Robot clubs run indoor contests in which 150 g radio-controlled robots push, lift and carry each other, and nothing may cut or smash. New members want a robot that works from the first evening, and clubs want bouts that differ. We need a kit family of three small combat robots: one that lifts, one that grabs from above and lifts, and one that grabs from both sides and lifts. Spectators should tell them apart at a glance.

Owners crash them weekly on painted board, repair them at the table with small hand tools, and don't solder. The robots should share as many spares as they can. Members already own 2.4 GHz transmitters and balance chargers for two-cell 7.4 V packs, with a 3-pole plug of 2.5 mm pitch.

The maker is a two-person 3D-printing workshop. It has no money for moulds, and one person does all the assembly.

| Target | Value |
|---|---|
| Volume | 120 sets of three a year |
| Mass, ready to run | 150 g at most for each robot (class rule) |
| Start square | 200 × 200 mm |
| Opponent to lift | 150 g, at the front edge or in the grip |
| Grab from above | opponents up to 60 mm high |
| Grab from the sides | opponents up to 100 mm wide |
| Front edge | top no more than 1 mm above the floor |
| Speed | 0.6 m/s |
| Running time | one 3-minute bout on a charge |
| Turned over | gets back on its wheels unaided |
| Repair | no soldering by the owner |
| Parts and labour | about €60 a robot |

# The design

## What 150 g leaves us

The bought parts take their share first. Two gearmotors weigh 20 g, the servo 13 g, the battery 13 g, two tyres 5.6 g, and the horn, switch and connectors about 4 g. Some 94 g remain for structure, board, screws and leads. Mass therefore decides most of what follows.

The main load is an opponent's 1.5 N at the front edge. It must be lifted, and it must not tip the robot.

## Three robots, one set of insides

All three share gearmotor, wheel, servo, battery, switch and board. The fin robot (lifter) and the arm robot (grabs from above) also share chassis, covers and scoop, and differ mainly in beams, panel, link and arms. The claw robot needs its own hull. Fins, curved arms and claws give three clear outlines.

| Question | Option | At the brief's limits | Result |
|---|---|---|---|
| Grab and lift | two servos | 13 g more; the estimate leaves 3 g | out |
| | one servo, two motions in sequence | no extra drive | chosen |
| Lift drive | horn on the lift axis | turned forward, servo and horn (33 mm) don't fit between the motors (26.6 mm); turned rearward, the case stands 13.5 mm out of the tail | out |
| | horn and link | servo lies ahead of the axle, or behind it in the claw robot | chosen |
| Front support | chassis ends 44 mm ahead of the axle | 1.5 N × 42 mm tips, 1.4 N × 20 mm holds | tips over |
| | toes with skid screws at 77.5 mm | 1.5 N × 8.5 mm against 1.4 N × 53.5 mm | chosen |
| Structure | moulded | 28 shapes, most needed 120 times a year | no mould pays |
| | printed | no tooling | chosen |

The front-support sums take the centre of mass as 24 mm ahead of the axle, an estimate.

## Driving

A 24 mm tyre at 600 rpm gives π × 24 × 10 = 754 mm/s unloaded. Each motor is rated at 0.02 N m, or 1.7 N at the tread. Two give 3.3 N, while robot and opponent together weigh 2.9 N, so on board the tyres slip before the motors strain. The gearbox bushes carry the wheel, whose middle is 8.8 mm outside the motor's face. That saves separate bearings.

## Lifting with the fin robot

The lip is 97 mm ahead of the lift pivot. An opponent needs 1.5 N × 0.097 m = 0.15 N m, and the lifter itself about 0.02 more. With the scoop down, the link acts 17.6 mm from the pivot and 6.1 mm from the servo's axis, so 0.28 N m rated becomes 0.81. The ratio falls to about 1.2 late in the travel, which still leaves 0.33 N m. The lift runs to 105°, well past what lifting needs, so that the overturned robot can push itself over.

## One servo that grabs, then lifts

In the arm robot the link pushes the arms' tails along a line that passes below the arms' pin and above the lift pivot. The arms shut first. Once they meet something, the same push raises the whole lifter. At 0.28 N m the link pushes with 20 N, 9.6 mm from the lift pivot, which gives 0.19 N m. The load is about 0.17 N m, so this lift stays within the servo's rating. With the pin in the arms' tails 1.9 mm lower, the link would pass at 7.7 mm and give only 0.15 N m. The arms open to 40°, because at 45° the tails' eyes would hit the panel. From open arms to full lift the servo turns 84°. The link passes 16.3 mm from the arms' pin, so the arms grip with 20 N × 16.3 mm = 0.33 N m, or about 3 N at their tips.

In the claw robot the link pulls a slider that shuts both claws. Two elastic bands of 1.7 N each hold the carrier down until the claws have closed. Then the link, 11.7 mm from the carrier's pivot, gives 0.23 N m. Opponent (0.12), bands (0.08) and claws (0.01) need about 0.21. The servo's crank is itself a tall fin, meant to roll the overturned robot.

At the top stops a stalled servo puts about 75 N into the arm robot's link, and as much into the claw robot's. In the scoop robots a web therefore ties the servo's rear pier to a motor seat. In the claw robot, ribs tie the two piers to the carrier's pedestal, the side wall and the rear wall.

## Getting under an opponent

Scoop and plow end in a lip 0.4 mm thick. The scoop's lip rests on the floor. The claw robot's tail has a skid screw whose head clears the floor by 0.3 mm, so the plow's lip can rise by only about that much.

## How the pieces are made

| Pieces | Material | Process and what it asks |
|---|---|---|
| Chassis, covers | PETG | printed flat; hull walls 1.4 mm, the scoop chassis' cover bosses growing from them at 45° |
| Panels, motor retainers, servo adapters, righting fin | PETG | printed flat on one face |
| Scoop, plow | PETG | printed upright; 45° slopes need no support |
| Beams, claw link, curved arms | PETG | printed on their sides, so layers run along the load |
| Horn links | PETG | printed solid on a flat back |
| Carrier, slider, claw arms, hands | PETG | printed with supports, kept off the sliding and bearing faces |
| Wheels | PETG | printed on the inner face |
| Collets | aluminium 6061-T6 | turned from hexagon bar; the set screw needs a metal thread |
| Control board | FR4 | four layers, reflowed |

PETG takes thread-forming M2 screws in 1.7 mm holes, so there are no inserts to buy or fit. Claw pivots turn on brass sleeves, because a tightened screw would otherwise clamp the print.

## Power and leads

The 200 mAh pack feeds a 3 A fuse, the slide switch and the board. The controller keeps the total under 3 A. Battery, motors, servo and switch end in keyed plugs. Leads run inside the hull, and in the scoop robots a small fork holds those that pass under the right beam. The charge plug looks out through the belly, so the pack stays in place. A pack dented in a crash can catch fire while it charges there, so each robot comes with a fire-resistant charging bag that takes it whole; the bag counts toward the €60, but isn't in the model's parts yet. After a hard crash the owner must open the cover first, and replace a dented or swollen pack instead of charging it.

## Assembly and service

1. Skid screws, antenna, motors, switch, battery, charge plug and board go into the chassis.
2. The servo gets its adapter, horn and driven part on the bench. In the claw robot, carrier, bands, claws and slider go in before it.
3. The scoop robots' lifter is hung on its pivots, and the fin robot's link is pinned to it.
4. Covers follow, then scoop or plow; the curved arms come after the scoop, and the arm robot's link is pinned to them.
5. Wheels go on last. The tyre covers the set screw, so it must come off before a wheel does.

## Check against the brief

| Target | Verdict |
|---|---|
| 120 sets a year | not shown: no piece needs a mould, but 360 robots are about seven a week for one assembler, and the hours for printing and assembly have yet to be added up |
| 150 g | to be tested: by estimate 147 g on average and about 148.5 g for the heaviest, so every robot must be weighed |
| Start square | met: the claw robot, the largest, takes about 165 × 165 mm at rest, and 190 mm across with its claws spread |
| Lift 150 g | fin robot met (0.33 N m against 0.17). Arm robot met, with less to spare (0.19 N m against 0.17). Claw robot: within the rating at the start, but near the top the bands are stretched from 11 to about 28 mm and take it above the rating; the bands or their pegs must change so that the pull rises less, and the lift is then to be tested |
| 60 mm high | met: open arm tips stand about 70 mm up |
| 100 mm wide | met: 114 mm between the hands at rest; the tails of the cable ties on them bend aside |
| Front edge | met: 0.4 mm, and about 0.7 mm on the claw robot |
| 0.6 m/s | met unloaded, 0.75 m/s; loaded speed to be tested |
| 3 minutes | met: 200 mAh at 3 A lasts 4 minutes |
| Rights itself | fin and claw robots to be tested; arm robot missed, as its lift ends at 60° and nothing else rolls it. Before release it needs a part that rolls it off its back, to be tested; the class limit may leave only 1.5 g for it, and whatever it weighs beyond that must come off the robot elsewhere |
| No soldering | met, if spare motors and switches are sold with their leads |
| Members' chargers and transmitters | chargers met: the charge plug has 3 poles at 2.5 mm pitch. Transmitters not shown: 2.4 GHz protocols differ, so we must ask the clubs which ones the radio module has to speak |
| Weekly crashes | not shown: hulls, arms and claws must be crash-tested on painted board, and whatever breaks must be strengthened |
| €60 | not costed: parts and labour must be priced before the kits are sold; served by shared hulls and insides, brushed motors, one servo a robot and no moulds |

The model doesn't have the part that rolls the arm robot off its back: its shape, its place, what moves it and where its mass is saved have yet to be worked out.

The claw robot tips over its plow if the opponent's centre is more than about 50 mm ahead of the lip. This stays open: either the plow must reach further forward, or the clubs must tell us that no opponent is long enough to do it.

Trade-offs we accept:
- With the arms shut, only its own weight holds the arm robot's scoop down.
- Motors and servo are unsealed.
- Contests that also ask for a fit inside a 102 mm cube are closed to all three.

design.py (build123d, millimetres) builds the pieces and their assembly, and ends with product, the parts list, where each made piece names the folder of its shop programs. Its other words: bodies: what moves as one, the first standing still; joins: how the copies of a body hold; joints: a tree, each at 0 in the pose drawn; stops: copies that meet at the end of a range; loops: pins that close a linkage; rolls: how it runs on the floor; springs: their two ends; cables: drawn only; order: each copy with the way it comes from, and how far; show: about six seconds of the product at work; along: threaded on before the wire is fixed; yearly: how many are made in a year; spec: the ratings, loads, sizes and flows of such a product; drives: what moves each axis; tools: tool points with their payload. Part 1 of 3:

FILE: design.py
"""Three 150 g combat robots of one kit family: the fin robot, the arm robot and the claw robot.

A robot's own frame: x to the right, y rearward from the wheel axle, z up from the floor.
"""

from math import atan2, cos, degrees, dist, hypot, radians, sin, tan

from build123d import *


# Where each robot stands
STAND = {"fin": (0, 0), "arm": (90, 190), "claw": (-73, 172)}
SCOOP_ROBOTS = ("fin", "arm")
SIDES = (-1, 1)

# Printed walls and fits
WALL, RIB = 1.4, 1.2
SLIP, PLAY = 0.15, 0.3  # round a trapped part; beside a moving one
LEAD_IN, LAYER = 0.4, 0.15

# Screws that cut their own thread in the prints
M2, M2_PILOT, M2_CLEAR, M2_HEAD, M2_HEAD_H, M2_SINK = 2, 1.7, 2.3, 3.5, 1.3, 4.2
M25, M25_PILOT, M25_HEAD, M25_HEAD_H = 2.5, 2.1, 4.7, 1.4
SHORT_L, SCREW_L, PIVOT_L, LIFT_PIVOT_L = 4, 6, 10, 16
CLAW_PIN_L, CRANK_PIN_L, CLAW_PIVOT_L = 8, 10, 12
CARRIER_ROD_L, LONG_ROD_L = 25, 35
HEX_KEY = 1.5
BOSS_D, PILOT_DEPTH = 5, 5.5

# Spring pins, ISO 13337, and brass sleeves on which the claw's pivot screws are drawn tight
PIN_D, PIN_FIT, PIN_WALL, TAIL_ROD_L, SLIDER_ROD_L = 2, 0.02, 0.2, 24, 10
SLEEVE_D, SLEEVE_BORE, SLEEVE_SEAT = 3.5, 2.6, 3.7
SLEEVE_L = {"Pin sleeve": 3, "Crank sleeve": 4, "Pivot sleeve": 6}

# Both kinds of chassis
BELLY, FLOOR = 1.6, 2.5  # under and upper face of the floor
RIM, COVER_T = 22.5, 1.5
DECK = RIM + COVER_T
WAIST = 38.7  # half the width between the wheels
PAD_T = 1.6  # ribs under the covers

# Gearmotor, N20 standard: 12 x 10 gearbox, 3 mm D-shaft
MOTOR_W, MOTOR_H, GEARBOX_L, MOTOR_L = 12, 10, 9, 24
MOTOR_BOSS_D, MOTOR_BOSS_H, MOTOR_TAIL_D = 4, 0.7, 5
MOTOR_TAG_PITCH, MOTOR_TAG_L = 8, 1.5
SHAFT_D, SHAFT_L, SHAFT_FLAT, SHAFT_FLAT_FROM, SHAFT_FIT = 3, 10, 1, 2, 0.03
MOTOR_FACE = WAIST - WALL
MOTOR_BAY = MOTOR_W / 2 + SLIP + RIB

# Tyre, wheel and collet
TYRE_D, TYRE_W, TYRE_SHOULDER, TYRE_IN = 24, 13, 1.8, 39.6
TREAD_COUNT, TREAD_W, TREAD_DEPTH = 24, 0.8, 0.6
TYRE_BORE = 17.5  # stretched over the rim
AXLE_Z = TYRE_D / 2
WHEEL_D, WHEEL_W, BEAD_H, BEAD_W = 18, 12.4, 0.7, 2
COLLET_AF, COLLET_FIT, COLLET_EDGE = 8, 0.05, 0.3  # a hexagon, pressed into the wheel
GRUB_D, GRUB_L = 2.5, 6  # fitted with thread lock
WHEEL_IN = TYRE_IN + (TYRE_W - WHEEL_W) / 2
COLLET_L = MOTOR_FACE + SHAFT_L - WHEEL_IN  # the shaft's end stops on the wheel's web
GRUB_AT = COLLET_L / 2

# Servo, micro standard: 23 x 12 x 28, lug holes 28 apart, 20-tooth spline
SERVO_L, SERVO_W, SERVO_H, SERVO_TOWER_H = 23, 12, 28, 4
SERVO_LUG_L, SERVO_LUG_T, SERVO_LUG_AT, SERVO_HOLES = 32, 2, 8, 28
SERVO_LEAD_AT = 22.7
SERVO_MID = (SERVO_W - SERVO_L) / 2  # the case's middle, from the output
SPLINE_D, SPLINE_ROOT, SPLINE_TEETH, SPLINE_H = 4.8, 4.4, 20, 3
HORN_R, HORN_INNER_R, HORN_HUB_D, HORN_TIP_D, HORN_T, HORN_TOP, HORN_WEB, HORN_HOLE = 14, 9, 7.5, 5, 2, 5, 0.6, 2.1
ADAPTER_T, ADAPTER_L, ADAPTER_PLATE = 4.5, 32.6, 2
ADAPTER_BACK = SERVO_LUG_AT + SERVO_LUG_T + ADAPTER_T
ADAPTER_SCREW_AT = ADAPTER_BACK + SLIP + BOSS_D / 2
SERVO_Z = FLOOR + SERVO_W / 2
ADAPTER_SEAT = FLOOR + SERVO_W + SLIP
SERVO_AT = {"fin": (9, -20.6), "arm": (9, -20.6), "claw": (13.3, 37)}  # the output's x and y
HORN_ANGLE = {"fin": 172, "arm": 80, "claw": 130}  # up from rearward

# Battery, switch, board and antenna
BATTERY, BATTERY_ROOM = (42, 16, 11), 0.4
BATTERY_AT = {"fin": (-24.4, -34.2), "arm": (-24.4, -34.2), "claw": (-25, 35.5)}
KERB_H, BATTERY_KERB_H, KERB_T = 2, 6, 1
FOAM, FOAM_X = (16, 12, 12), {"fin": -30, "arm": -30, "claw": -26}  # its free size; the cover squeezes it by a quarter
# The battery's charge plug, JST XH standard: body, flange, pitch, and the socket that slides over it
XH_BODY, XH_FLANGE, XH_PITCH, XH_SOCKET = (8.2, 4.1, 6.9), (9.8, 5.7, 0.85), 2.5, (9.9, 5.8)
CHARGE_AT = {"fin": (-43.4, -20.4), "arm": (-43.4, -20.4), "claw": (-44.7, 20.2)}
CHARGE_LEDGE = BELLY + PLAY + XH_BODY[2]
CHARGE_FINGER = (-43, -39)
SWITCH_BODY, SWITCH_PLATE, SWITCH_HOLES = (10.6, 5.8, 5), (19.5, 5.8, 0.5), 15
SWITCH_KNOB, SWITCH_TRAVEL, SWITCH_TAG_PITCH, SWITCH_TAG_L = (3, 3, 2), 3, 3, 2.5
SWITCH_RECESS, SWITCH_SEAT_T = 2.8, 3.6
ANTENNA, ANTENNA_SOCKET = (15.4, 6.4, 0.2), (0.3, 6.3, 3.3)  # the second on the board
CHARGE_LEAD_X, SUPPLY_LEAD_X, BATTERY_LEAD_Y = 2.5, 8, 6.8  # from the battery's left end and its middle
SERVO_WIRE, CHARGE_WIRE, MOTOR_WIRE, POWER_WIRE, COAX = 0.9, 0.9, 1.1, 1.3, 0.8
BOARD_L, BOARD_W, BOARD_T, BOARD_CORNER, BOARD_HOLE_D, BOARD_Z = 35, 17, 1.0, 1, 2.2, 7
BOARD_HOLES = ((-14.5, -5.4), (14.5, 5.4))
BOARD_RESTS = ((-15.5, 6.4), (11.5, -7.2))
LAMP_AT, LAMP_HOLE = (-15.6, 3), 2
BOARD_AT = {"fin": (-19.6, -16.1), "arm": (-19.6, -16.1), "claw": (-16, 17.4)}
# JST standard: pins, pitch, then length, width and height of the socket, and the plug's height above it
JST = {"EH2": (2, 2.5, 7.5, 3.8, 6, 2), "EH3": (3, 2.5, 10, 3.8, 6, 2), "PH2": (2, 2.0, 5.9, 4.5, 6, 2), "PH3": (3, 2.0, 7.9, 4.5, 6, 2)}
JST_WALL = 0.5
SOCKETS = {
    "battery": ("EH3", -8.4, -3.5), "left motor": ("PH2", -8.4, 5.5),
    "switch": ("EH2", 8.7, -3.9), "right motor": ("PH2", 8.7, 4.6), "servo": ("PH3", 14.3, -2.6)}

# Chassis and covers of the scoop robots
NOSE_Y, STEP_Y, TAIL_Y = -44, -15, 14.5
HIP, HIP_Z, SHOULDER = 50.5, 16.5, 44.9  # the flank, where its slope begins, and where that ends
NOSE_CORNER, TAIL_CORNER = (45.5, -40), 3
COVER_WIDE, COVER_NARROW, COVER_CORNER = 44.2, 38, 1
NOSE_BOSS, NOSE_DIP_Z = (27, -45.1), 12
# A toe under each cheek of the scoop, with a skid screw near the lip: its middle line, width, and height at root and tip
TOE, TOE_W, TOE_TOP, TOE_PLAY = ((46, -41), (54, -56.5), (54, -77.5)), 4.4, (9, 5.6), 0.5
COVER_SCREWS = {-1: ((-35.6, -13.8), (-33.2, 11.8)), 1: ((41.6, -17.6), (33.2, 11.8))}
CORBEL_H = 6.5
LIFT_AXIS, PIVOT_WALL, PIVOT_LUG_R = (11, 6.5), 4, 3
SILL_X, SILL_Y, SILL_Z = 18.3, 21, 4.5  # behind each lift pivot, where the heel of an ear beam lands
TAIL_WALL_Z = 8
LEAD_CLIP, LEAD_SLOT = (12, -8.4, 13.5), 2.2  # x, y and top of the fork that holds the leads under the beam
PIER_WEB_Z = 11.5  # top of the web behind the servo's rear pier, which the leads cross
BELLY_SWITCH, SHOULDER_ANTENNA_Y = (45.1, -27.5), -31.5

# Lift beams and panels
BEAM_IN, BEAM_OUT, BEAM_LOW, BEAM_TOP, PANEL_T = 13.3, 20.8, 18, 25.5, 1.5
BEAM_X = (BEAM_IN + BEAM_OUT) / 2
CHANNEL = BEAM_OUT + PLAY
PANEL_TOP, PANEL_FRONT = BEAM_TOP + PANEL_T, -45
BEAM_EYE_R, BEAM_NOSE_Y, BEAM_NOSE_Z = 3.4, -48, (11, 28)
PANEL_SCREW_Y = {"fin": -30.5, "arm": -18.7}
FIN_FRONT = ((-25.5, PANEL_TOP), (-15.6, 34.7), (-14.6, 45.8))  # three points of the hollow arc
FIN_TIP_T, FIN_HEEL_Y = 1.8, 8.5
FIN_WINDOW = ((-14, 27), (-10.5, 34), (-10.5, 39.5), (3, 27))
TONGUE, TONGUE_RAMP, TONGUE_TOP, TONGUE_BLEND, CROSSBAR = 12.4, (-16.5, 4), 31.8, 40, 20
LIFT_PIN = (0, 21.5)
ROD_HEAD_X = LONG_ROD_L / 2
ARM_AXIS, EAR_R, ARM_PANEL_BACK = (14, 32.3), 3.4, 12
LINK_T, LINK_W, LINK_EYE_R, LINK_GUSSET = 4.2, 4.6, 2.8, 7.5
FORK_T, FORK_BRIDGE, FORK_BRIDGE_H = 2.2, (8.5, 14), 2.2  # the link's second leg, behind the horn
PANEL_PAD_T, PANEL_PAD_Y = 0.75, -6  # under the arm panel, where the tails land
PANEL_GROOVE_Y, PANEL_GROOVE_DEPTH = (-29, -10), 0.6  # over the horn

# Scoop
LIP_Y, LIP_T, SCOOP_H, SCOOP_SLOPE, SCOOP_FOOT, HIP_R = -86, 0.4, 35.5, 45, 66.5, 6
SCOOP_PLAN = ((0, LIP_Y), (64.8, LIP_Y), (57.2, -28), (52.3, -28), (52.3, -42.7), (43.5, -48), (35.5, -41), (0, -41))
POCKET, POCKET_CORNER, POCKET_BLEND, LIP_CORNER = 49.5, 7, 2.5, 4.5
CREASE, WALL_LEAN, SCOOP_WALL, SCOOP_SKIN = (-60.6, 8), 16, 2, 1.6
SCOOP_SCREW_X, SCOOP_SCREWS_UP = 16.6, (7.5, 17.3)  # the second along the back wall from the crease
BROW_FACET, BROW_BLEND = ((28.3, -50.5, SCOOP_H), (31.9, -41, SCOOP_H), (42, -56.3, 25.5)), 3

# Curved arms
ARM_T, ARM_SPLAY, ARM_ROOT_X, ARM_EDGE = 5, 14.3, 8.1, 0.6
ARM_BACK = ((17.5, 33), (14, 45), (3, 54), (-14, 59), (-35, 60), (-56, 55.5), (-73, 44.5), (-83, 28), (-86.5, 13), (-85.6, 0.92))
ARM_BELLY = ((-81.5, 2.14), (-81.5, 13), (-77.5, 26.5), (-68.5, 40), (-53.5, 49.5), (-34.5, 53.5), (-15, 52.5), (-1, 48), (8, 41), (10.6, 32.3))
TAIL_PIN = (11.5, 16.2)  # so high that the link lifts an opponent within the servo's rating
ARM_TAIL = ((18, 29), (10.6, 27.6), (10.6, 36), (18, 36), (24.5, 31), (26.5, 25), (21.5, 18), (13, 14.1), (10, 16.9))
TAIL_JAW, TAIL_JAW_PLAY = (2, 13), 0.1  # the stretch of the panel's underside that the tail meets when open
TAIL_X = (7.6, BEAM_IN - PLAY)  # the tail is square to the pins

# Claw robot: chassis, cover and plow
CLAW_NOSE_Y, BOX_Y, BOX_HALF, BOX_CORNER_Y, APEX_Y, BOX_CORNER = -28, 14, 52, 44, 60, 2.5
CLAW_NOSE_H = AXLE_Z + MOTOR_H / 2  # the retainers lie on walls and motors alike
CLAW_COVER_FRONT, CLAW_COVER_VEE, CLAW_COVER_SLOT, CLAW_COVER_SLOT_Y = 5.5, 26.5, (-6.5, 11.7), (21.5, 55)
CLAW_COVER_BAY, CLAW_COVER_NOTCH = (44.5, 35), (-23, -9, 48)
CLAW_COVER_SCREW, CLAW_COVER_HOLE = (36.2, 8.7), (48.8, 41)
BRIDGE_H, BRIDGE_END = 1.5, 18  # under the cover behind its slot
COVER_HOOK_X, COVER_HOOK, COVER_HOOK_LIP = 42, (5, 1.6, 4), (1.2, 1.8)  # they hold the cover's rear down
CLAW_SWITCH_X, CLAW_SWITCH_Z, CLAW_ANTENNA = -16, 16.5, (30, 18)
TAIL_SKID = (0, 56)  # it keeps the plow down, at rest and when the robot speeds up
CROSS_RIB_Z, PIER_RIB_T, BRACE_T = 13.5, 2.8, (2.4, 1.6)  # the last at the pedestal and at the pier
FLOOR_WINDOW, FLOOR_WINDOW_CORNER = (21, 11), 3  # one in each empty front bay, to save weight
SIDE_WINDOW_AT, MIDDLE_WINDOW_Y = (24, -19.5), -14
RETAINER_X, RETAINER_W, RETAINER_T, RETAINER_SCREW_Y = 31.2, 15, 1.6, -9.7
PLOW_LIP_Y, PLOW_HALF, PLOW_H, PLOW_T, PLOW_TOP_HALF, PLOW_SIDE_H, PLOW_CORNER = -49, 43.5, 18, 2, 30.5, 8.5, 1
PLOW_NOTCHES = ((23.2, 14.8), (15.9, 12.6))  # half width, floor
PLOW_SCREW = (26.3, 13.8)
PLOW_SEAT_W, PLOW_SEAT_Y = 6, -38

# Claw robot: carrier, slider, link and righting fin
# The carrier's pivot lies close under the link and far behind the bands, so that the claws squeeze hard before they rise
CARRIER_AXIS, CARRIER_HALF, CARRIER_EYE_R = (-3, 22.5), 8, 3
PEDESTAL_HALF, PEDESTAL_T, PEDESTAL_NOSE_Z, PEDESTAL_WINDOW = 11.5, 2.4, 7, ((-14, 5.5), (2, 5.5), (-4.5, 15.5))
CARRIER_FRONT, CARRIER_TOP, WING_T, WING_HALF, WING_BACK = -28, 25, 5.6, 25, (-17.5, -12.5)
KEEL_HALF, CARRIER_TAIL = 2.5, ((4, 17.4), (8.5, 21.2))  # the tail's underside
CHIN_Y, CHIN = -29.5, ((0, 16.4), (2.8, 16.8), (4, 17.8), (7, 18), (8.2, 20.5), (8.2, CARRIER_TOP))
RAIL_HALF, RAIL_Y, RAIL_STOP = 1.8, (-31, 0), 2.5
PEG_D, PEG_L, PEG_HEAD_D, PEG_HEAD_T = 2.6, 2.2, 4.4, 1.5
BAND_FREE_D, BAND_T = 4.8, 1.1  # 3/16 inch elastic standard; on its pegs it is stretched by four fifths and pulls 1.7 N
CARRIER_PEG, CHASSIS_PEG = (18.2, 22), (13.5, 12)  # x, z
CLAW_PIVOT, CLAW_PIN = (20.9, -21.3), (5.6, -24.5)
CLAW_LOW, CLAW_TOP, CLAW_STEP = CARRIER_TOP, 32, 30.2
CLAW_PIVOT_SEAT = CLAW_LOW + SLEEVE_L["Pivot sleeve"] - SLIP  # the floor of the counterbore
YOKE_HALF, YOKE_W, YOKE_Z, YOKE_SLOT, YOKE_RECESS = 13.1, 11.4, (30.5, 33.5), (5, 8.6), 0.5
STEM_HALF, STEM_Y, SLIDER_PIN, SLIDER_EYE_R = 5, (-17, -6), (-9, 33.6), 3
SLIDER_SEAT = -3.7  # where the head of the link's pin bears
SLIDER_ROD = (-13.5, 27.1)  # it runs in a slot of the rail and holds the slider down
CLAW_LINK_W, CLAW_LINK_ARCH = 6, 5
CRANK_R, CRANK_ANGLE, CRANK_T, CRANK_HUB_R, CRANK_BOSS_R = 14, 110, 4, 5, 3.5
# The righting fin seen from the side: it arches forward over the claws, so that the overturned robot rolls off it
CRANK_OUTLINE = (
    (40, 11), (30, 23), (25, 33), (23, 50), (11, 69), (-11, 84.5), (-17, 80), (-16, 71.5), (-32, 79), (-39, 73),
    (-22, 63.5), (-3, 61), (11, 48), (16.5, 33), (22, 18), (34, 5))
CRANK_WINDOW = ((16, 52), (7, 65), (-10, 77), (-10, 67.5), (0, 66))

# Claw robot: arms, hands and fingertips
CLAW_OUTLINE = (
    (3.6, -30.2), (12.6, -29), (20.9, -26.5), (45, -39.5), (63.5, -52), (65.5, -60), (74, -60),
    (72.8, -47.8), (50.6, -35), (25, -14.3), (14, -18), (2.2, -20.4), (2.4, -25))
CLAW_CORNER, CLAW_ELBOW_R, CLAW_SHOULDER_R = 2.5, 11, 7.2
CLAW_GROOVE, CLAW_GROOVE_DEPTH = ((25, -20.5), (45, -35), (24, -23.5)), 0.6
CLAW_WEB, CLAW_WEB_T = ((66, CLAW_LOW), (70.5, 18), (73.5, 18), (73.5, CLAW_LOW)), 3  # x, z; it backs the hand
TENON_ROOT, TENON_TURN, TENON, TENON_SCREW_AT, HAND_WALL = (71.5, -60), 14, (4.8, 12, 5.6), 8, 2
HAND_Y = (-60.15, -66, -84, -93.5, -96)
HAND_SECTIONS = (
    ((56, 33.5), (69, 33.5), (74, 31), (75, 21), (72.5, 9), (66, 3), (56, 2.2)),
    ((56, 35.5), (70.5, 35.5), (75.8, 31), (77, 20), (75, 8.5), (68, 2.2), (56, 2.2)),
    ((56, 32), (76, 32), (81.5, 26), (82.5, 19), (79, 8.5), (70, 2.2), (56, 2.2)),
    ((56, 29), (74.5, 29), (78.3, 25), (78.5, 19), (75, 10), (68.5, 3.5), (56, 2.2)),
    ((56, 27.5), (72.5, 27.5), (75.8, 24), (76, 19), (73, 10.5), (67.5, 4.5), (56, 2.6)))
HAND_GROOVE, HAND_GROOVE_D = ((72.3, -70, 35.2), (75.3, -85, 32)), 2.4  # along the upper edge
PALM_X = 56
# Sections of the palm: y, depth, height of the middle, half height
PALM = ((-59, 13, 18.6, 15), (-72, 17.2, 18, 14), (-84, 21, 16.8, 12.4), (-92, 16.5, 15.5, 11), (-97, 9.5, 15, 9.5))
PALM_MOUTH = (11.8, 15.2, 10)  # a blunt rim where the palm leaves the front face
UPPER_BITE, UPPER_HEEL = ((59.4, -66.5), (71.5, -82), (65.2, -95)), ((59.4, -64), (69, -60))
LOWER_BITE = ((57.3, -63), (65.5, -78), (59.5, -90.5))
WINDOW_AT, WINDOW_WAY, WINDOW_UP, WINDOW_SIZE = (71.1, -74.3, 6), (1, 2, -2), (0, 2, 3), (4.3, 7.7)
TIE_POST, TIE_POST_SIZE = (67.6, -94.9, 13.5), (3.2, 2.2)
TIE_W, TIE_T, TIE_HEAD, TIE_TAIL, TIE_SWEEP, TIE_DIP = 2.5, 0.9, 3.6, 34, 10, 7  # 2.5 mm cable tie standard
TIE_TOOTH_PITCH, TIE_TOOTH = 1, (0.5, 1.7, 0.25)

# Ranges in degrees
LIFT_RANGE = {"fin": 105, "arm": 60}  # the fin robot uses the last of it only to right itself
SERVO_RANGE = {"arm": (-40, 45), "claw": (-73, 18)}
ARM_OPEN, CLAW_WIDE, CLAW_SHUT, CLAW_LIFT = 40, 12, 36, 40
SHOW_RUN, SHOW_LIFT = 70, {"fin": 70, "arm": LIFT_RANGE["arm"], "claw": CLAW_LIFT}
SLIDER_WIDE, SLIDER_SHUT = (
    (CLAW_PIVOT[0] - CLAW_PIN[0]) * sin(radians(turn)) + (CLAW_PIVOT[1] - CLAW_PIN[1]) * (1 - cos(radians(turn))) for turn in (-CLAW_WIDE, CLAW_SHUT))


CUT = Mode.SUBTRACT
SIDE_VIEW = Plane.YZ  # sketch in y and z, extrude along x
FRONT_VIEW = Plane.XZ  # sketch in x and z, extrude along -y
UP, DOWN, RIGHT, LEFT, BACK, FORWARD = (0, 0, 1), (0, 0, -1), (1, 0, 0), (-1, 0, 0), (0, 1, 0), (0, -1, 0)


# ---------------------------------------------------------------- features


def prism(plane, outline, start, end, mode=Mode.ADD, corner=0):
    """An outline on a plane, extruded from one offset to another."""
    with BuildSketch(plane.offset(start)) as profile:
        Polygon(*outline, align=None)
        if corner:
            fillet(profile.vertices(), corner)
    extrude(profile.sketch, end - start, dir=plane.z_dir, mode=mode)


def block(xs, ys, zs, mode=Mode.ADD):
    """A box between two values on each axis."""
    with Locations((sum(xs) / 2, sum(ys) / 2, sum(zs) / 2)):
        Box(*(abs(b - a) for a, b in (xs, ys, zs)), mode=mode)


def peg(at, way, d, length, mode=Mode.ADD):
    """A cylinder from a point along a direction."""
    with Locations(Plane(at, z_dir=way)):
        Cylinder(d / 2, length, align=(Align.CENTER, Align.CENTER, Align.MIN), mode=mode)


def hole(at, way, d, depth, lead_in=0):
    """A hole from a point along a direction, with a chamfer at its mouth."""
    peg(at, way, d, depth, CUT)
    if lead_in:
        with Locations(Plane(at, z_dir=way)):
            Cone(d / 2 + lead_in, d / 2, lead_in, align=(Align.CENTER, Align.CENTER, Align.MIN), mode=CUT)


def pilot(at, way=DOWN, depth=PILOT_DEPTH):
    hole(at, way, M2_PILOT, depth, PLAY)


def about(middle, size):
    return middle - size / 2, middle + size / 2


def both_sides(half):
    """A symmetric outline from its right half."""
    return [*half, *((-a, b) for a, b in reversed(half) if a)]


def handed(outline, side):
    return [(side * a, b) for a, b in outline]


def polar(centre, radius, angle):
    return centre[0] + radius * cos(radians(angle)), centre[1] + radius * sin(radians(angle))


def swung(centre, offset, angle):
    """A point at an offset from a centre, turned about it."""
    return polar(centre, hypot(*offset), degrees(atan2(offset[1], offset[0])) + angle)


def horn_point(robot, radius=HORN_R):
    """The y and z of a point on the servo's horn."""
    return polar((SERVO_AT[robot][1], SERVO_Z), radius, HORN_ANGLE[robot])


def crank_point():
    """The y and z of the pin by which the righting fin pulls the claw link."""
    return polar(horn_point("claw", 0), CRANK_R, CRANK_ANGLE)


def board_place(robot):
    return Pos(*BOARD_AT[robot], BOARD_Z)


def on_board(robot, x, y, z=0):
    return (board_place(robot) * Pos(x, y, z)).position


def claw_back(x, z, inside=0):
    """The claw robot's rear wall; the normal points out of the robot."""
    rise = (APEX_Y - BOX_CORNER_Y) / BOX_HALF * (1 if x < 0 else -1)
    return Plane((x, APEX_Y + x * rise, z), x_dir=(1, rise, 0), z_dir=(-rise, 1, 0)).offset(-inside)


def switch_plane(robot):
    """The face that the switch is screwed to; its normal points out of the robot."""
    if robot in SCOOP_ROBOTS:
        return Plane((*BELLY_SWITCH, BELLY + SWITCH_RECESS), x_dir=BACK, z_dir=DOWN)
    return claw_back(CLAW_SWITCH_X, CLAW_SWITCH_Z, SWITCH_RECESS)


def shoulder_inside():
    """The x and z of both ends of the inner face of a scoop robot's shoulder."""
    inset = WALL * tan(radians(22.5))
    return (HIP - WALL, HIP_Z - inset), (SHOULDER - WALL, RIM - inset)


def antenna_plane(robot):
    """The inside of the right wall, away from motors and battery; the normal points into the robot."""
    if robot in SCOOP_ROBOTS:
        (x0, z0), (x1, z1) = shoulder_inside()
        return Plane(((x0 + x1) / 2, SHOULDER_ANTENNA_Y, (z0 + z1) / 2), x_dir=BACK, z_dir=(z0 - z1, 0, x1 - x0))
    return Plane((BOX_HALF - WALL, *CLAW_ANTENNA), x_dir=FORWARD, z_dir=LEFT)


def scoop_wall(behind=0):
    """The scoop's back wall: x across, y up the wall from the crease, the normal forward."""
    return Plane((0, *CREASE), x_dir=RIGHT, z_dir=(0, -cos(radians(WALL_LEAN)), sin(radians(WALL_LEAN)))).offset(-behind)


def plow_face(behind=0):
    """The plow's face at the height of its screws."""
    return Plane((0, PLOW_LIP_Y + PLOW_SCREW[1] - LIP_T, PLOW_SCREW[1]), x_dir=RIGHT, z_dir=(0, -1, 1)).offset(-behind)


def tenon_plane(side):
    """The root of a claw arm's tenon: x outward, the normal along the tenon."""
    turn = radians(TENON_TURN)
    return Plane((side * TENON_ROOT[0], TENON_ROOT[1], CLAW_LOW + TENON[2] / 2), x_dir=(side * cos(turn), sin(turn), 0), z_dir=(side * sin(turn), -cos(turn), 0))


def tie_plane(side):
    """The plane of a cable tie's loop, which dips toward the other hand."""
    return Plane((side * TIE_POST[0], *TIE_POST[1:]), x_dir=(side, 0, tan(radians(TIE_DIP))), z_dir=(-tan(radians(TIE_DIP)), 0, side))


# ---------------------------------------------------------------- seats that both kinds of chassis have


def add_motor_seats(wall_top):
    """A cradle, two cheeks and an end stop for each gearmotor, and a slot for its bush."""
    under, gap = AXLE_Z - MOTOR_H / 2, MOTOR_W / 2 + SLIP
    for side in SIDES:
        gearbox = (side * (MOTOR_FACE - GEARBOX_L - RIB), side * MOTOR_FACE)
        tail = MOTOR_FACE - MOTOR_L - SLIP
        block(gearbox, (-MOTOR_BAY, MOTOR_BAY), (FLOOR, AXLE_Z + MOTOR_H / 2))
        mouth = [(-gap, under), (gap, under), (gap, AXLE_Z + MOTOR_H / 2 - LEAD_IN), (gap + LEAD_IN, AXLE_Z + MOTOR_H / 2)]
        prism(SIDE_VIEW, [*mouth, *handed(mouth[:1:-1], -1)], *sorted(gearbox), CUT)
        block((gearbox[0] + side * RIB, gearbox[1] - side * RIB), (-gap, gap), (FLOOR, under), CUT)
        block((side * tail, side * (tail + 2 * RIB)), about(0, MOTOR_H), (FLOOR, under))
        block((side * (tail - 2 * RIB), side * tail), about(0, MOTOR_H), (FLOOR, under + KERB_H))
        slot = MOTOR_BOSS_D + 2 * SLIP
        hole((side * MOTOR_FACE, 0, AXLE_Z), (side, 0, 0), slot, WALL)
        block((side * MOTOR_FACE, side * WAIST), about(0, slot), (AXLE_Z, wall_top), CUT)


def adapter_screws(robot):
    """Where the servo's adapter is screwed to the chassis."""
    x, y = SERVO_AT[robot]
    return [(x + ADAPTER_SCREW_AT, along) for along in about(y + SERVO_MID, SERVO_HOLES)]


def add_servo_seat(robot):
    """Low ribs round the servo's case, and a screw pier behind each leg of its adapter."""
    x, y = SERVO_AT[robot]
    middle, foot, top = y + SERVO_MID, x + SERVO_H + SLIP, FLOOR + 2 * KERB_H
    for end, spot in zip(SIDES, adapter_screws(robot)):
        case = middle + end * (SERVO_L / 2 + SLIP)
        block(about(spot[0], BOSS_D), (case, spot[1] + end * BOSS_D / 2), (FLOOR, ADAPTER_SEAT))
        block((spot[0], foot), (case, case + end * RIB), (FLOOR, top))
        pilot((*spot, ADAPTER_SEAT))
    block((foot, foot + RIB), about(middle, SERVO_L + 2 * (SLIP + RIB)), (FLOOR, top))


def add_battery_seat(robot):
    """Kerbs round the battery, and a well in the belly where its charge plug looks out."""
    x, y = BATTERY_AT[robot]
    heights = (FLOOR, FLOOR + BATTERY_KERB_H)
    for end in SIDES:
        across, along = x + end * (BATTERY[0] / 2 + BATTERY_ROOM), y + end * (BATTERY[1] / 2 + BATTERY_ROOM)
        block((across, across + end * KERB_T), about(y, BATTERY[1] / 2), heights)
        block(about(x, BATTERY[0] / 2), (along, along + end * KERB_T), heights)
    x, y = CHARGE_AT[robot]
    well = [size + LEAD_IN for size in XH_SOCKET]
    block(about(x, well[0] + 2 * KERB_T), about(y, well[1] + 2 * KERB_T), (FLOOR, CHARGE_LEDGE))
    block(about(x, well[0]), about(y, well[1]), (BELLY, CHARGE_LEDGE - KERB_T), CUT)
    block(about(x, XH_BODY[0] + 2 * SLIP), about(y, XH_BODY[1] + 2 * SLIP), (BELLY, CHARGE_LEDGE), CUT)


def add_charge_finger(robot):
    """A finger under the cover keeps the charge plug on its ledge."""
    away = 1 if robot in SCOOP_ROBOTS else -1  # from the battery
    edge = CHARGE_AT[robot][1] + away * XH_FLANGE[1] / 2
    block(CHARGE_FINGER, (edge - away * PAD_T, edge), (CHARGE_LEDGE + XH_FLANGE[2], RIM))


def add_board_posts(robot):
    """Two screw posts and two rests."""
    for spot in BOARD_RESTS:
        peg(on_board(robot, *spot), DOWN, 2 * RIB, BOARD_Z - FLOOR)
    for spot in BOARD_HOLES:
        peg(on_board(robot, *spot), DOWN, BOSS_D, BOARD_Z - FLOOR)
        pilot(on_board(robot, *spot), depth=BOARD_Z - BELLY)


def add_switch_seat(robot):
    """A well in the hull, deeper than the knob is long, with the switch screwed to its floor."""
    face = switch_plane(robot)
    section = Plane(face.origin, x_dir=face.z_dir, z_dir=face.x_dir)
    length, width = (size + 2 * PLAY for size in SWITCH_PLATE[:2])
    half, body = width / 2 + RIB, SWITCH_BODY[1] / 2 + SLIP
    # In a wall, the seat grows out at 45 degrees and the well is open above
    foot, top = (half, width / 2) if robot in SCOOP_ROBOTS else (half + SWITCH_RECESS + SWITCH_SEAT_T, RIM - face.origin.Z)
    prism(section, [(SWITCH_RECESS, half), (-SWITCH_SEAT_T, half), (-SWITCH_SEAT_T, -half), (SWITCH_RECESS, -foot)], *about(0, length + 2 * RIB))
    prism(section, [(SWITCH_RECESS, top), (0, top), (0, -width / 2), (SWITCH_RECESS, -width / 2)], *about(0, length), CUT)
    prism(section, [(0, body), (-SWITCH_SEAT_T, body), (-SWITCH_SEAT_T, -body), (0, -body)], *about(0, SWITCH_BODY[0] + 2 * SLIP), CUT)
    for side in SIDES:
        screw = face.location * Pos(side * SWITCH_HOLES / 2, 0, 0)
        hole(screw.position, -face.z_dir, M2_PILOT, SWITCH_SEAT_T)
        if robot in SCOOP_ROBOTS:
            # Two steps of one layer each let the printer bridge round the hole
            with Locations(screw):
                Box(M2_PILOT, width, 2 * LAYER, mode=CUT)
                Box(M2_PILOT, M2_PILOT, 4 * LAYER, mode=CUT)


# ---------------------------------------------------------------- fin robot and arm robot


def corbel(wall, reach):
    """The section of a screw boss that grows out of a wall at 45 degrees."""
    return [(wall, RIM), (reach, RIM), (reach, RIM - CORBEL_H), (wall, RIM - CORBEL_H - abs(reach - wall))]


def toe(side, play=0):
    """A toe of the chassis; with play, its slot in the scoop."""
    (_, root), (_, knee), (_, tip) = TOE
    front, low = tip - TOE_W / 2 - play, 0 if play else BELLY
    high, top = (z + min(play, PLAY) for z in TOE_TOP)
    with BuildPart() as bar:
        with BuildSketch(Plane.XY.offset(low)):
            for start, end in zip(handed(TOE, side), handed(TOE[1:], side)):
                SlotCenterPoint((Vector(start) + Vector(end)) / 2, end, TOE_W + 2 * play)
        extrude(amount=high - low)
        profile = [(root + TOE_W, low), (root + TOE_W, high), (NOSE_Y, high), (knee, top), (front + RIB, top), (front, top - RIB), (front, low)]
        prism(SIDE_VIEW, profile, -SCOOP_FOOT, SCOOP_FOOT, Mode.INTERSECT)
    return bar.part


def make_chassis():
    inset = WALL * tan(radians(22.5))
    lug, lug_top = (CHANNEL + PIVOT_WALL - LIFT_PIVOT_L, BEAM_IN - PLAY), LIFT_AXIS[1] + PIVOT_LUG_R
    with BuildPart() as chassis:
        # Hull: a wide nose with sloping shoulders, a narrow tail between the wheels
        prism(FRONT_VIEW, both_sides([(HIP, BELLY), (HIP, HIP_Z), (SHOULDER, RIM)]), -STEP_Y, -NOSE_Y)
        prism(Plane.XY, both_sides([(NOSE_CORNER[0], NOSE_Y), (HIP, NOSE_CORNER[1]), (HIP, STEP_Y)]), BELLY, RIM, Mode.INTERSECT)
        block((-WAIST, WAIST), (STEP_Y, TAIL_Y), (BELLY, RIM))
        fillet(chassis.edges().filter_by(Axis.Z).group_by(Axis.Y)[-1], TAIL_CORNER)
        for side in SIDES:
            add(toe(side))
            pilot((side * TOE[-1][0], TOE[-1][1], BELLY), UP, SHORT_L)
        with BuildPart(mode=CUT):
            section = [(HIP - WALL, FLOOR), *shoulder_inside(), (SHOULDER - WALL, RIM)]
            plan = [(NOSE_CORNER[0] - inset, NOSE_Y + WALL), (HIP - WALL, NOSE_CORNER[1] + inset), (HIP - WALL, STEP_Y)]
            prism(FRONT_VIEW, both_sides(section), WALL - STEP_Y, -NOSE_Y - WALL)
            prism(Plane.XY, both_sides(plan), FLOOR, RIM, Mode.INTERSECT)
            prism(Plane.XY, both_sides([(MOTOR_FACE, NOSE_Y + 2 * WALL), (MOTOR_FACE, TAIL_Y - WALL)]), FLOOR, RIM, corner=TAIL_CORNER - WALL)
        # The lifter's channel, and the hole through which the power lamp shines
        block((-CHANNEL, CHANNEL), (TAIL_Y - WALL, TAIL_Y), (TAIL_WALL_Z, RIM), CUT)
        block((-CHANNEL, CHANNEL), (NOSE_Y, NOSE_Y + WALL), (BEAM_LOW, RIM), CUT)
        block(about(0, 2 * lug[1]), (NOSE_Y, NOSE_Y + WALL), (NOSE_DIP_Z, RIM), CUT)
        hole(on_board("fin", *LAMP_AT, BOARD_T + LAMP_HOLE / 2), LEFT, LAMP_HOLE, WAIST)
        add_motor_seats(RIM)
        add_servo_seat("fin")
        add_battery_seat("fin")
        add_board_posts("fin")
        add_switch_seat("fin")
        # A web from the servo's rear pier into the motor's cheek takes the link's thrust
        x, y = adapter_screws("fin")[1]
        block(about(x, BOSS_D), (y + BOSS_D / 2, RIB - MOTOR_BAY), (FLOOR, PIER_WEB_Z))
        x, y, top = LEAD_CLIP
        block(about(x, 2 * RIB), about(y, LEAD_SLOT + 2 * RIB), (FLOOR, top))
        block(about(x, 2 * RIB), about(y, LEAD_SLOT), (FLOOR + RIB, top), CUT)
        for side in SIDES:
            # The lift's pivot screw passes through a wall and the beam into a lug, which runs on into the motor's end stop
            block((side * lug[1], side * CHANNEL), (TAIL_Y - WALL, TAIL_Y), (FLOOR, RIM), CUT)
            outline = [(MOTOR_H / 2, FLOOR), (TAIL_Y, FLOOR), (TAIL_Y, TAIL_WALL_Z), (TAIL_Y + TAIL_WALL_Z - lug_top, lug_top), (MOTOR_H / 2, lug_top)]
            prism(SIDE_VIEW, outline, *sorted(side * x for x in lug))
            pilot((side * lug[1], *LIFT_AXIS), (-side, 0, 0), lug[1] - lug[0])
            for thickness, top in ((PIVOT_WALL, lug_top), (WALL, RIM)):
                block((side * CHANNEL, side * (CHANNEL + thickness)), (MOTOR_BAY - RIB, TAIL_Y), (FLOOR, top))
            block((side * CHANNEL, side * MOTOR_FACE), (MOTOR_BAY - RIB, MOTOR_BAY), (FLOOR, lug_top))
            pilot((side * (CHANNEL + PIVOT_WALL), *LIFT_AXIS), (-side, 0, 0), PIVOT_WALL)
            # A sill for the heel of the arm robot's beam; beside it the fin robot's beam swings through the floor
            cheek = [(TAIL_Y, BELLY), (SILL_Y, BELLY), (SILL_Y, SILL_Z), (TAIL_Y, lug_top)]
            prism(SIDE_VIEW, cheek, *sorted((side * CHANNEL, side * (CHANNEL + PIVOT_WALL))))
            block((side * SILL_X, side * CHANNEL), (TAIL_Y, SILL_Y), (BELLY, SILL_Z))
            block((side * lug[1], side * CHANNEL), (LIFT_AXIS[0], TAIL_Y), (BELLY, FLOOR), CUT)
            # Cover bosses
            prism(SIDE_VIEW, corbel(NOSE_Y, NOSE_BOSS[1] - BOSS_D / 2), *about(side * NOSE_BOSS[0], BOSS_D))
            pilot((side * NOSE_BOSS[0], NOSE_BOSS[1], RIM))
            (x, y), rear = COVER_SCREWS[side]
            wall, way = (Plane.XZ, -MOTOR_FACE) if side < 0 else (SIDE_VIEW, STEP_Y - WALL)
            reach, across = (x + BOSS_D / 2, -y) if side < 0 else (y - BOSS_D / 2, x)
            prism(wall, corbel(way, reach), *about(across, BOSS_D))
            pilot((x, y, RIM))
            prism(SIDE_VIEW, corbel(TAIL_Y - WALL, rear[1] - BOSS_D / 2), *sorted((rear[0] - side * BOSS_D / 2, side * MOTOR_FACE)))
            pilot((*rear, RIM))
            hole((side * (CHANNEL + PIVOT_WALL), *LIFT_AXIS), (side, 0, 0), M2_SINK, WAIST - CHANNEL)
        hole((-WAIST, *TAIL_PIN), RIGHT, PIN_D + 2 * PLAY, WAIST - CHANNEL)  # the tail rod's way in
    return chassis.part


def make_cover(side):
    outline = [(CHANNEL, NOSE_Y), (COVER_WIDE, NOSE_Y), (COVER_WIDE, STEP_Y), (COVER_NARROW, STEP_Y), (COVER_NARROW, TAIL_Y), (CHANNEL, TAIL_Y)]
    nose = (side * NOSE_BOSS[0], NOSE_BOSS[1])
    pad = (side * (CHANNEL + PIVOT_WALL), side * (MOTOR_FACE - RIB))
    with BuildPart() as cover:
        with BuildSketch(Plane.XY.offset(RIM)) as plan:
            Polygon(*handed(outline, side), align=None)
            corner = lambda x, y: plan.vertices().sort_by_distance((side * x, y, 0))[0]
            fillet(corner(COVER_NARROW, TAIL_Y), TAIL_CORNER)
            fillet([corner(COVER_WIDE, NOSE_Y), corner(COVER_WIDE, STEP_Y)], COVER_CORNER)
        extrude(amount=COVER_T, dir=UP)
        peg((*nose, RIM), UP, BOSS_D, COVER_T)
        chamfer(cover.faces().sort_by(Axis.Z)[-1].edges(), LEAD_IN)
        for spot in (nose, *COVER_SCREWS[side]):
            hole((*spot, DECK), DOWN, M2_CLEAR, COVER_T)
        # Two ribs clamp the motor
        for y in about(0, MOTOR_W / 2):
            block(pad, about(y, PAD_T), (AXLE_Z + MOTOR_H / 2, RIM))
        if side < 0:
            add_charge_finger("fin")
    return cover.part


def make_left_cover():
    return make_cover(-1)


def make_right_cover():
    return make_cover(1)


def make_scoop():
    run = SCOOP_H / tan(radians(SCOOP_SLOPE))
    back = max(y for _, y in SCOOP_PLAN)
    ramp = Plane((0, LIP_Y, LIP_T), x_dir=RIGHT, z_dir=(0, LIP_T - CREASE[1], CREASE[0] - LIP_Y))
    skin = SCOOP_SKIN / sin(radians(SCOOP_SLOPE))
    with BuildPart() as scoop:
        # A hipped wedge
        prism(FRONT_VIEW, both_sides([(SCOOP_FOOT, 0), (SCOOP_FOOT - run, SCOOP_H)]), -back, LIP_T - LIP_Y)
        prism(SIDE_VIEW, [(LIP_Y - LIP_T, 0), (back, 0), (back, SCOOP_H), (LIP_Y - LIP_T + run, SCOOP_H)], -SCOOP_FOOT, SCOOP_FOOT, Mode.INTERSECT)
        fillet([e for e in scoop.edges() if min(e.bounding_box().size) > run / 2], HIP_R)
        for side in SIDES:
            a, b, c = (Vector(side * x, y, z) for x, y, z in BROW_FACET)
            split(bisect_by=Plane(a, z_dir=(c - a).cross(b - a) * side), keep=Keep.BOTTOM)
            fillet(scoop.edges().sort_by_distance((a + b) / 2)[0], BROW_BLEND)
        # The pocket: a ramp and a leaning back wall
        with BuildPart(mode=CUT) as pocket:
            with BuildSketch(Plane(scoop_wall().origin, x_dir=RIGHT, z_dir=scoop_wall().y_dir)):
                with Locations((0, -POCKET / 2)):
                    RectangleRounded(2 * POCKET, POCKET, POCKET_CORNER)
            extrude(amount=SCOOP_H, both=True)
            split(bisect_by=ramp, keep=Keep.TOP)
            fillet(pocket.faces().sort_by(Axis(ramp.origin, ramp.z_dir))[0].edges(), POCKET_BLEND)
        # Hollow behind, under a roof that slopes like the cheeks
        with BuildPart(mode=CUT):
            prism(FRONT_VIEW, both_sides([(SCOOP_FOOT - skin, 0), (SCOOP_FOOT - skin - run, SCOOP_H)]), -back, -LIP_Y)
            prism(Plane.XY, both_sides([(x - SCOOP_SKIN, y) for x, y in SCOOP_PLAN[1:3]]), 0, SCOOP_H, Mode.INTERSECT)
            split(bisect_by=scoop_wall(SCOOP_WALL), keep=Keep.BOTTOM)
            split(bisect_by=Plane((0, SCOOP_PLAN[-1][1], SCOOP_H - SCOOP_SKIN), z_dir=(0, -1, 1)), keep=Keep.BOTTOM)
        with BuildSketch() as plan:
            Polygon(*both_sides(SCOOP_PLAN), align=None)
            fillet([v for v in plan.vertices().group_by(Axis.Y)[0] if abs(v.X) > POCKET], LIP_CORNER)
        extrude(amount=SCOOP_H, dir=UP, mode=Mode.INTERSECT)
        # A housing for each beam's nose, and its two screws
        low, high = (scoop_wall(SCOOP_WALL).from_local_coords((0, up, 0)) for up in (0, (BEAM_NOSE_Z[1] + PLAY - CREASE[1]) / cos(radians(WALL_LEAN)) + PLAY * 2))
        for side in SIDES:
            prism(SIDE_VIEW, [(low.Y, low.Z), (back, low.Z), (back, high.Z), (high.Y, high.Z)], *about(side * BEAM_X, BEAM_OUT - BEAM_IN + 2 * SLIP), CUT)
            for up in SCOOP_SCREWS_UP:
                hole(scoop_wall().from_local_coords((side * SCOOP_SCREW_X, up, 0)), -scoop_wall().z_dir, M2_CLEAR, SCOOP_WALL + PLAY)
            add(toe(side, TOE_PLAY), mode=CUT)
    return scoop.part


def add_beam(robot, side):
    """The body of a lift beam: an eye behind the motor, a bar over it, a nose for the scoop."""
    xs = about(side * BEAM_X, BEAM_OUT - BEAM_IN)
    wall = scoop_wall(SCOOP_WALL)
    nose = [(wall.origin.Y + (z - wall.origin.Z) * tan(radians(WALL_LEAN)), z) for z in (BEAM_NOSE_Z[0] + RIB, BEAM_NOSE_Z[1])]
    front, back = about(LIFT_AXIS[0], 2 * BEAM_EYE_R)
    outline = [nose[1], nose[0], (nose[0][0], BEAM_NOSE_Z[0]), (BEAM_NOSE_Y - BEAM_EYE_R, BEAM_NOSE_Z[0]), (BEAM_NOSE_Y, BEAM_NOSE_Z[0] + BEAM_EYE_R),
               (BEAM_NOSE_Y, BEAM_LOW), (front, BEAM_LOW), (front, LIFT_AXIS[1]), (back, LIFT_AXIS[1]), (back, BEAM_TOP),
               (PANEL_FRONT - PLAY, BEAM_TOP), (BEAM_NOSE_Y, BEAM_NOSE_Z[1])]
    prism(SIDE_VIEW, outline, *xs)
    peg((xs[0], *LIFT_AXIS), RIGHT, 2 * BEAM_EYE_R, BEAM_OUT - BEAM_IN)
    reach, drop = SILL_Y - LIFT_AXIS[0], LIFT_AXIS[1] - SILL_Z
    at_full_lift = lambda outline: [swung(LIFT_AXIS, spot, LIFT_RANGE[robot]) for spot in outline]
    if robot == "arm":
        # A heel that lands on the chassis' sill
        prism(SIDE_VIEW, at_full_lift([(0, 0), (0, -drop), (reach, -drop), (reach, drop)]), *xs)
    else:
        # A rebate that passes the sill
        eye = [polar((0, 0), BEAM_EYE_R + LEAD_IN, angle) for angle in (-90, -55, -25)]
        sill = [*eye, (reach + PLAY, PLAY - drop), (reach + PLAY, -reach), (0, -reach)]
        prism(SIDE_VIEW, at_full_lift(sill), *sorted((side * (SILL_X - PLAY), side * BEAM_OUT)), CUT)
    hole((side * BEAM_OUT, *LIFT_AXIS), (-side, 0, 0), M2_CLEAR, BEAM_OUT - BEAM_IN, LEAD_IN)
    pilot((side * BEAM_X, PANEL_SCREW_Y[robot], BEAM_TOP))
    for up in SCOOP_SCREWS_UP:
        pilot(wall.from_local_coords((side * SCOOP_SCREW_X, up, 0)), -wall.z_dir)
    return xs


def rod_hole(side, at):
    """A cross rod's head sinks into the left beam, and its tip cuts its thread in the right one."""
    if side < 0:
        hole((-BEAM_OUT, *at), RIGHT, M2_CLEAR, BEAM_OUT - BEAM_IN)
        hole((-BEAM_OUT, *at), RIGHT, M2_SINK, BEAM_OUT - ROD_HEAD_X)
    else:
        pilot((BEAM_IN, *at), RIGHT, BEAM_OUT - BEAM_IN)


def make_fin_beam(side):
    foot, _, tip = FIN_FRONT
    with BuildPart() as beam:
        xs = add_beam("fin", side)
        with BuildSketch(SIDE_VIEW.offset(xs[0])):
            with BuildLine():
                ThreePointArc(*FIN_FRONT)
                Polyline(tip, (tip[0] + FIN_TIP_T, tip[1]), (FIN_HEEL_Y, PANEL_TOP), (FIN_HEEL_Y, BEAM_TOP), (foot[0], BEAM_TOP), foot)
            make_face()
        extrude(amount=BEAM_OUT - BEAM_IN, dir=RIGHT)
        prism(SIDE_VIEW, FIN_WINDOW, *xs, CUT, corner=COVER_CORNER)
        rod_hole(side, LIFT_PIN)
    return beam.part


def make_left_fin_beam():
    return make_fin_beam(-1)


def make_right_fin_beam():
    return make_fin_beam(1)


def make_ear_beam(side):
    front, back = about(ARM_AXIS[0], 2 * EAR_R)
    with BuildPart() as beam:
        xs = add_beam("arm", side)
        prism(SIDE_VIEW, [(front, ARM_AXIS[1]), (front, BEAM_LOW), (LIFT_AXIS[0] + BEAM_EYE_R, BEAM_TOP - EAR_R), (back, BEAM_TOP), (back, ARM_AXIS[1])], *xs)
        peg((xs[0], *ARM_AXIS), RIGHT, 2 * EAR_R, BEAM_OUT - BEAM_IN)
        rod_hole(side, ARM_AXIS)
        if side < 0:
            hole((xs[0], *TAIL_PIN), RIGHT, PIN_D + 2 * PLAY, BEAM_OUT - BEAM_IN)  # the tail rod's way in
        block(xs, (front, ARM_PANEL_BACK + SLIP), (BEAM_TOP, PANEL_TOP + SLIP), CUT)  # holds down the panel's rear edge
    return beam.part


def make_left_ear_beam():
    return make_ear_beam(-1)


def make_right_ear_beam():
    return make_ear_beam(1)


def make_fin_panel():
    shoulder, bar = FIN_FRONT[0][0] - SLIP, FIN_HEEL_Y + SLIP
    with BuildPart() as panel:
        # A tongue that rises between the fins to a crossbar behind them
        top = [(TAIL_Y, TONGUE_TOP), (TONGUE_RAMP[1], TONGUE_TOP), (TONGUE_RAMP[0], PANEL_TOP), (shoulder, PANEL_TOP)]
        prism(SIDE_VIEW, [(shoulder, BEAM_TOP), (TAIL_Y, BEAM_TOP), *top], -TONGUE, TONGUE)
        for spot in top[1:3]:
            fillet(panel.edges().filter_by(Axis.X).sort_by_distance((0, *spot))[0], TONGUE_BLEND)
        prism(Plane.XY, both_sides([(CROSSBAR, bar), (CROSSBAR, TAIL_Y)]), BEAM_TOP, TONGUE_TOP, corner=COVER_CORNER)
        block((-BEAM_OUT, BEAM_OUT), (PANEL_FRONT, shoulder), (BEAM_TOP, PANEL_TOP))
        for side in SIDES:
            hole((side * BEAM_X, PANEL_SCREW_Y["fin"], PANEL_TOP), DOWN, M2_CLEAR, PANEL_T)
    return panel.part


def make_arm_panel():
    with BuildPart() as panel:
        block((-BEAM_OUT, BEAM_OUT), (PANEL_FRONT, ARM_PANEL_BACK), (BEAM_TOP, PANEL_TOP))
        block(about(0, 2 * (BEAM_IN - SLIP)), (PANEL_PAD_Y, ARM_PANEL_BACK), (BEAM_TOP - PANEL_PAD_T, BEAM_TOP))
        block((link_x("arm") - LINK_T - LEAD_IN, fork_seat("arm") + LEAD_IN), PANEL_GROOVE_Y, (BEAM_TOP, BEAM_TOP + PANEL_GROOVE_DEPTH), CUT)
        for side in SIDES:
            hole((side * BEAM_X, PANEL_SCREW_Y["arm"], PANEL_TOP), DOWN, M2_CLEAR, PANEL_T)
    return panel.part

def arm_splay(side):
    """Puts a curved arm, drawn flat on its inner face, into the robot."""
    return Pos(side * ARM_ROOT_X, ARM_AXIS[0], 0) * Rot(0, 0, side * ARM_SPLAY)


def make_curved_arm(side):
    flat = lambda points: [((y - ARM_AXIS[0]) / cos(radians(ARM_SPLAY)), z) for y, z in points]
    square = Plane(arm_splay(side).inverse() * SIDE_VIEW.location)  # the robot's side view
    on_pin = lambda x, at: square.from_local_coords((*at, side * x))
    outward, (inner, outer) = square.z_dir * side, TAIL_X
    with BuildPart() as arm:
        with BuildSketch(SIDE_VIEW) as bow:
            with BuildLine():
                Spline(*flat(ARM_BACK))
                Line(*flat((ARM_BACK[-1], ARM_BELLY[0])))
                Spline(*flat(ARM_BELLY))
                Line(*flat((ARM_BELLY[-1], ARM_BACK[0])))
            make_face()
            fillet(bow.vertices().sort_by(Axis.Y)[:2], 2 * ARM_EDGE)
        extrude(amount=ARM_T, dir=(side, 0, 0))
        fillet(arm.faces().sort_by(Axis.X)[0 if side < 0 else -1].edges().sort_by(Axis.Y)[:-1], ARM_EDGE)
        # The tail, with an eye for each pin, and flat where it lies against the ear
        jaw = [swung(ARM_AXIS, (y - ARM_AXIS[0], BEAM_TOP - PANEL_PAD_T - TAIL_JAW_PLAY - ARM_AXIS[1]), ARM_OPEN) for y in TAIL_JAW]
        prism(square, [*ARM_TAIL, *jaw], *sorted((side * inner, side * outer)), corner=2 * LEAD_IN)
        for at, radius in ((ARM_AXIS, EAR_R + PLAY), (TAIL_PIN, LINK_EYE_R)):
            peg(on_pin(inner, at), outward, 2 * radius, outer - inner)
        split(bisect_by=Plane((0, 0, 0), z_dir=(side, 0, 0)), keep=Keep.TOP)
        split(bisect_by=Plane(on_pin(inner, ARM_AXIS), z_dir=outward), keep=Keep.TOP)
        hole(on_pin(outer, ARM_AXIS), outward, 2 * (EAR_R + 3 * PLAY), ARM_T)
        hole(on_pin(0, ARM_AXIS), outward, M2_CLEAR, BEAM_OUT)
        hole(on_pin(outer, TAIL_PIN), -outward, PIN_D, outer, PLAY)
    return arm.part


def make_left_curved_arm():
    return make_curved_arm(-1)


def make_right_curved_arm():
    return make_curved_arm(1)


def link_x(robot):
    """The face of a link that lies next to the horn."""
    return SERVO_AT[robot][0] - HORN_TOP - PLAY


def fork_seat(robot):
    """Where the head of the horn's pin bears on the link's fork."""
    return link_x(robot) - LINK_T + SLIP + PIVOT_L


def add_link_eye(y, xs):
    prism(SIDE_VIEW, [polar((y, 0), LINK_EYE_R / cos(radians(22.5)), 22.5 + 45 * k) for k in range(8)], *xs)


def add_link_bar(length, xs):
    """A bar along y, flat on its back, with an eye at each end."""
    block(xs, (0, length), (LINK_EYE_R - LINK_W, LINK_EYE_R))
    for y in (0, length):
        add_link_eye(y, xs)


def make_horn_link(robot, pin, half, gusset=0):
    """A fork round the horn at one end, and at the other a tube on the cross rod."""
    length, face = dist(horn_point(robot), pin), link_x(robot)
    bar, leg, seat = (face - LINK_T, face), face + HORN_T + 2 * PLAY, fork_seat(robot)
    start, end = FORK_BRIDGE
    under = LINK_EYE_R - FORK_BRIDGE_H
    with BuildPart() as link:
        add_link_bar(length, bar)
        add_link_eye(length, (-half, half))
        if gusset:
            web = [(-half, length), (bar[0], length - gusset), (bar[1], length - gusset), (half, length)]
            prism(Plane.XY, web, LINK_EYE_R - LINK_W, LINK_EYE_R)
        prism(SIDE_VIEW, [(0, LINK_EYE_R), (0, -LINK_EYE_R), (start, under), (end, under), (end, LINK_EYE_R)], leg, leg + FORK_T)
        block((face, leg), FORK_BRIDGE, (under, LINK_EYE_R))
        add_link_eye(0, (leg, seat))
        hole((seat, 0, 0), LEFT, M2_CLEAR, seat - leg)
        pilot((face, 0, 0), LEFT, LINK_T)
        hole((-half, length, 0), RIGHT, M2_CLEAR, 2 * half, PLAY)
    return link.part


def make_lift_link():
    return make_horn_link("fin", LIFT_PIN, BEAM_IN - PLAY, LINK_GUSSET)


def make_clamp_link():
    return make_horn_link("arm", TAIL_PIN, TAIL_X[0] - PLAY)


# ---------------------------------------------------------------- claw robot


def claw_hull(inset=0):
    rise = (APEX_Y - BOX_CORNER_Y) / BOX_HALF
    apex = APEX_Y - inset * hypot(1, rise)
    waist, box = WAIST - inset, BOX_HALF - inset
    return both_sides([(waist, CLAW_NOSE_Y + inset), (waist, BOX_Y + inset), (box, BOX_Y + inset), (box, apex - box * rise), (0, apex)])


def add_band_peg(x, y, z):
    """A peg with a head, pointing forward, for an elastic band."""
    peg((x, y, z), FORWARD, PEG_D, PEG_L)
    peg((x, y - PEG_L, z), FORWARD, PEG_HEAD_D, PEG_HEAD_T)
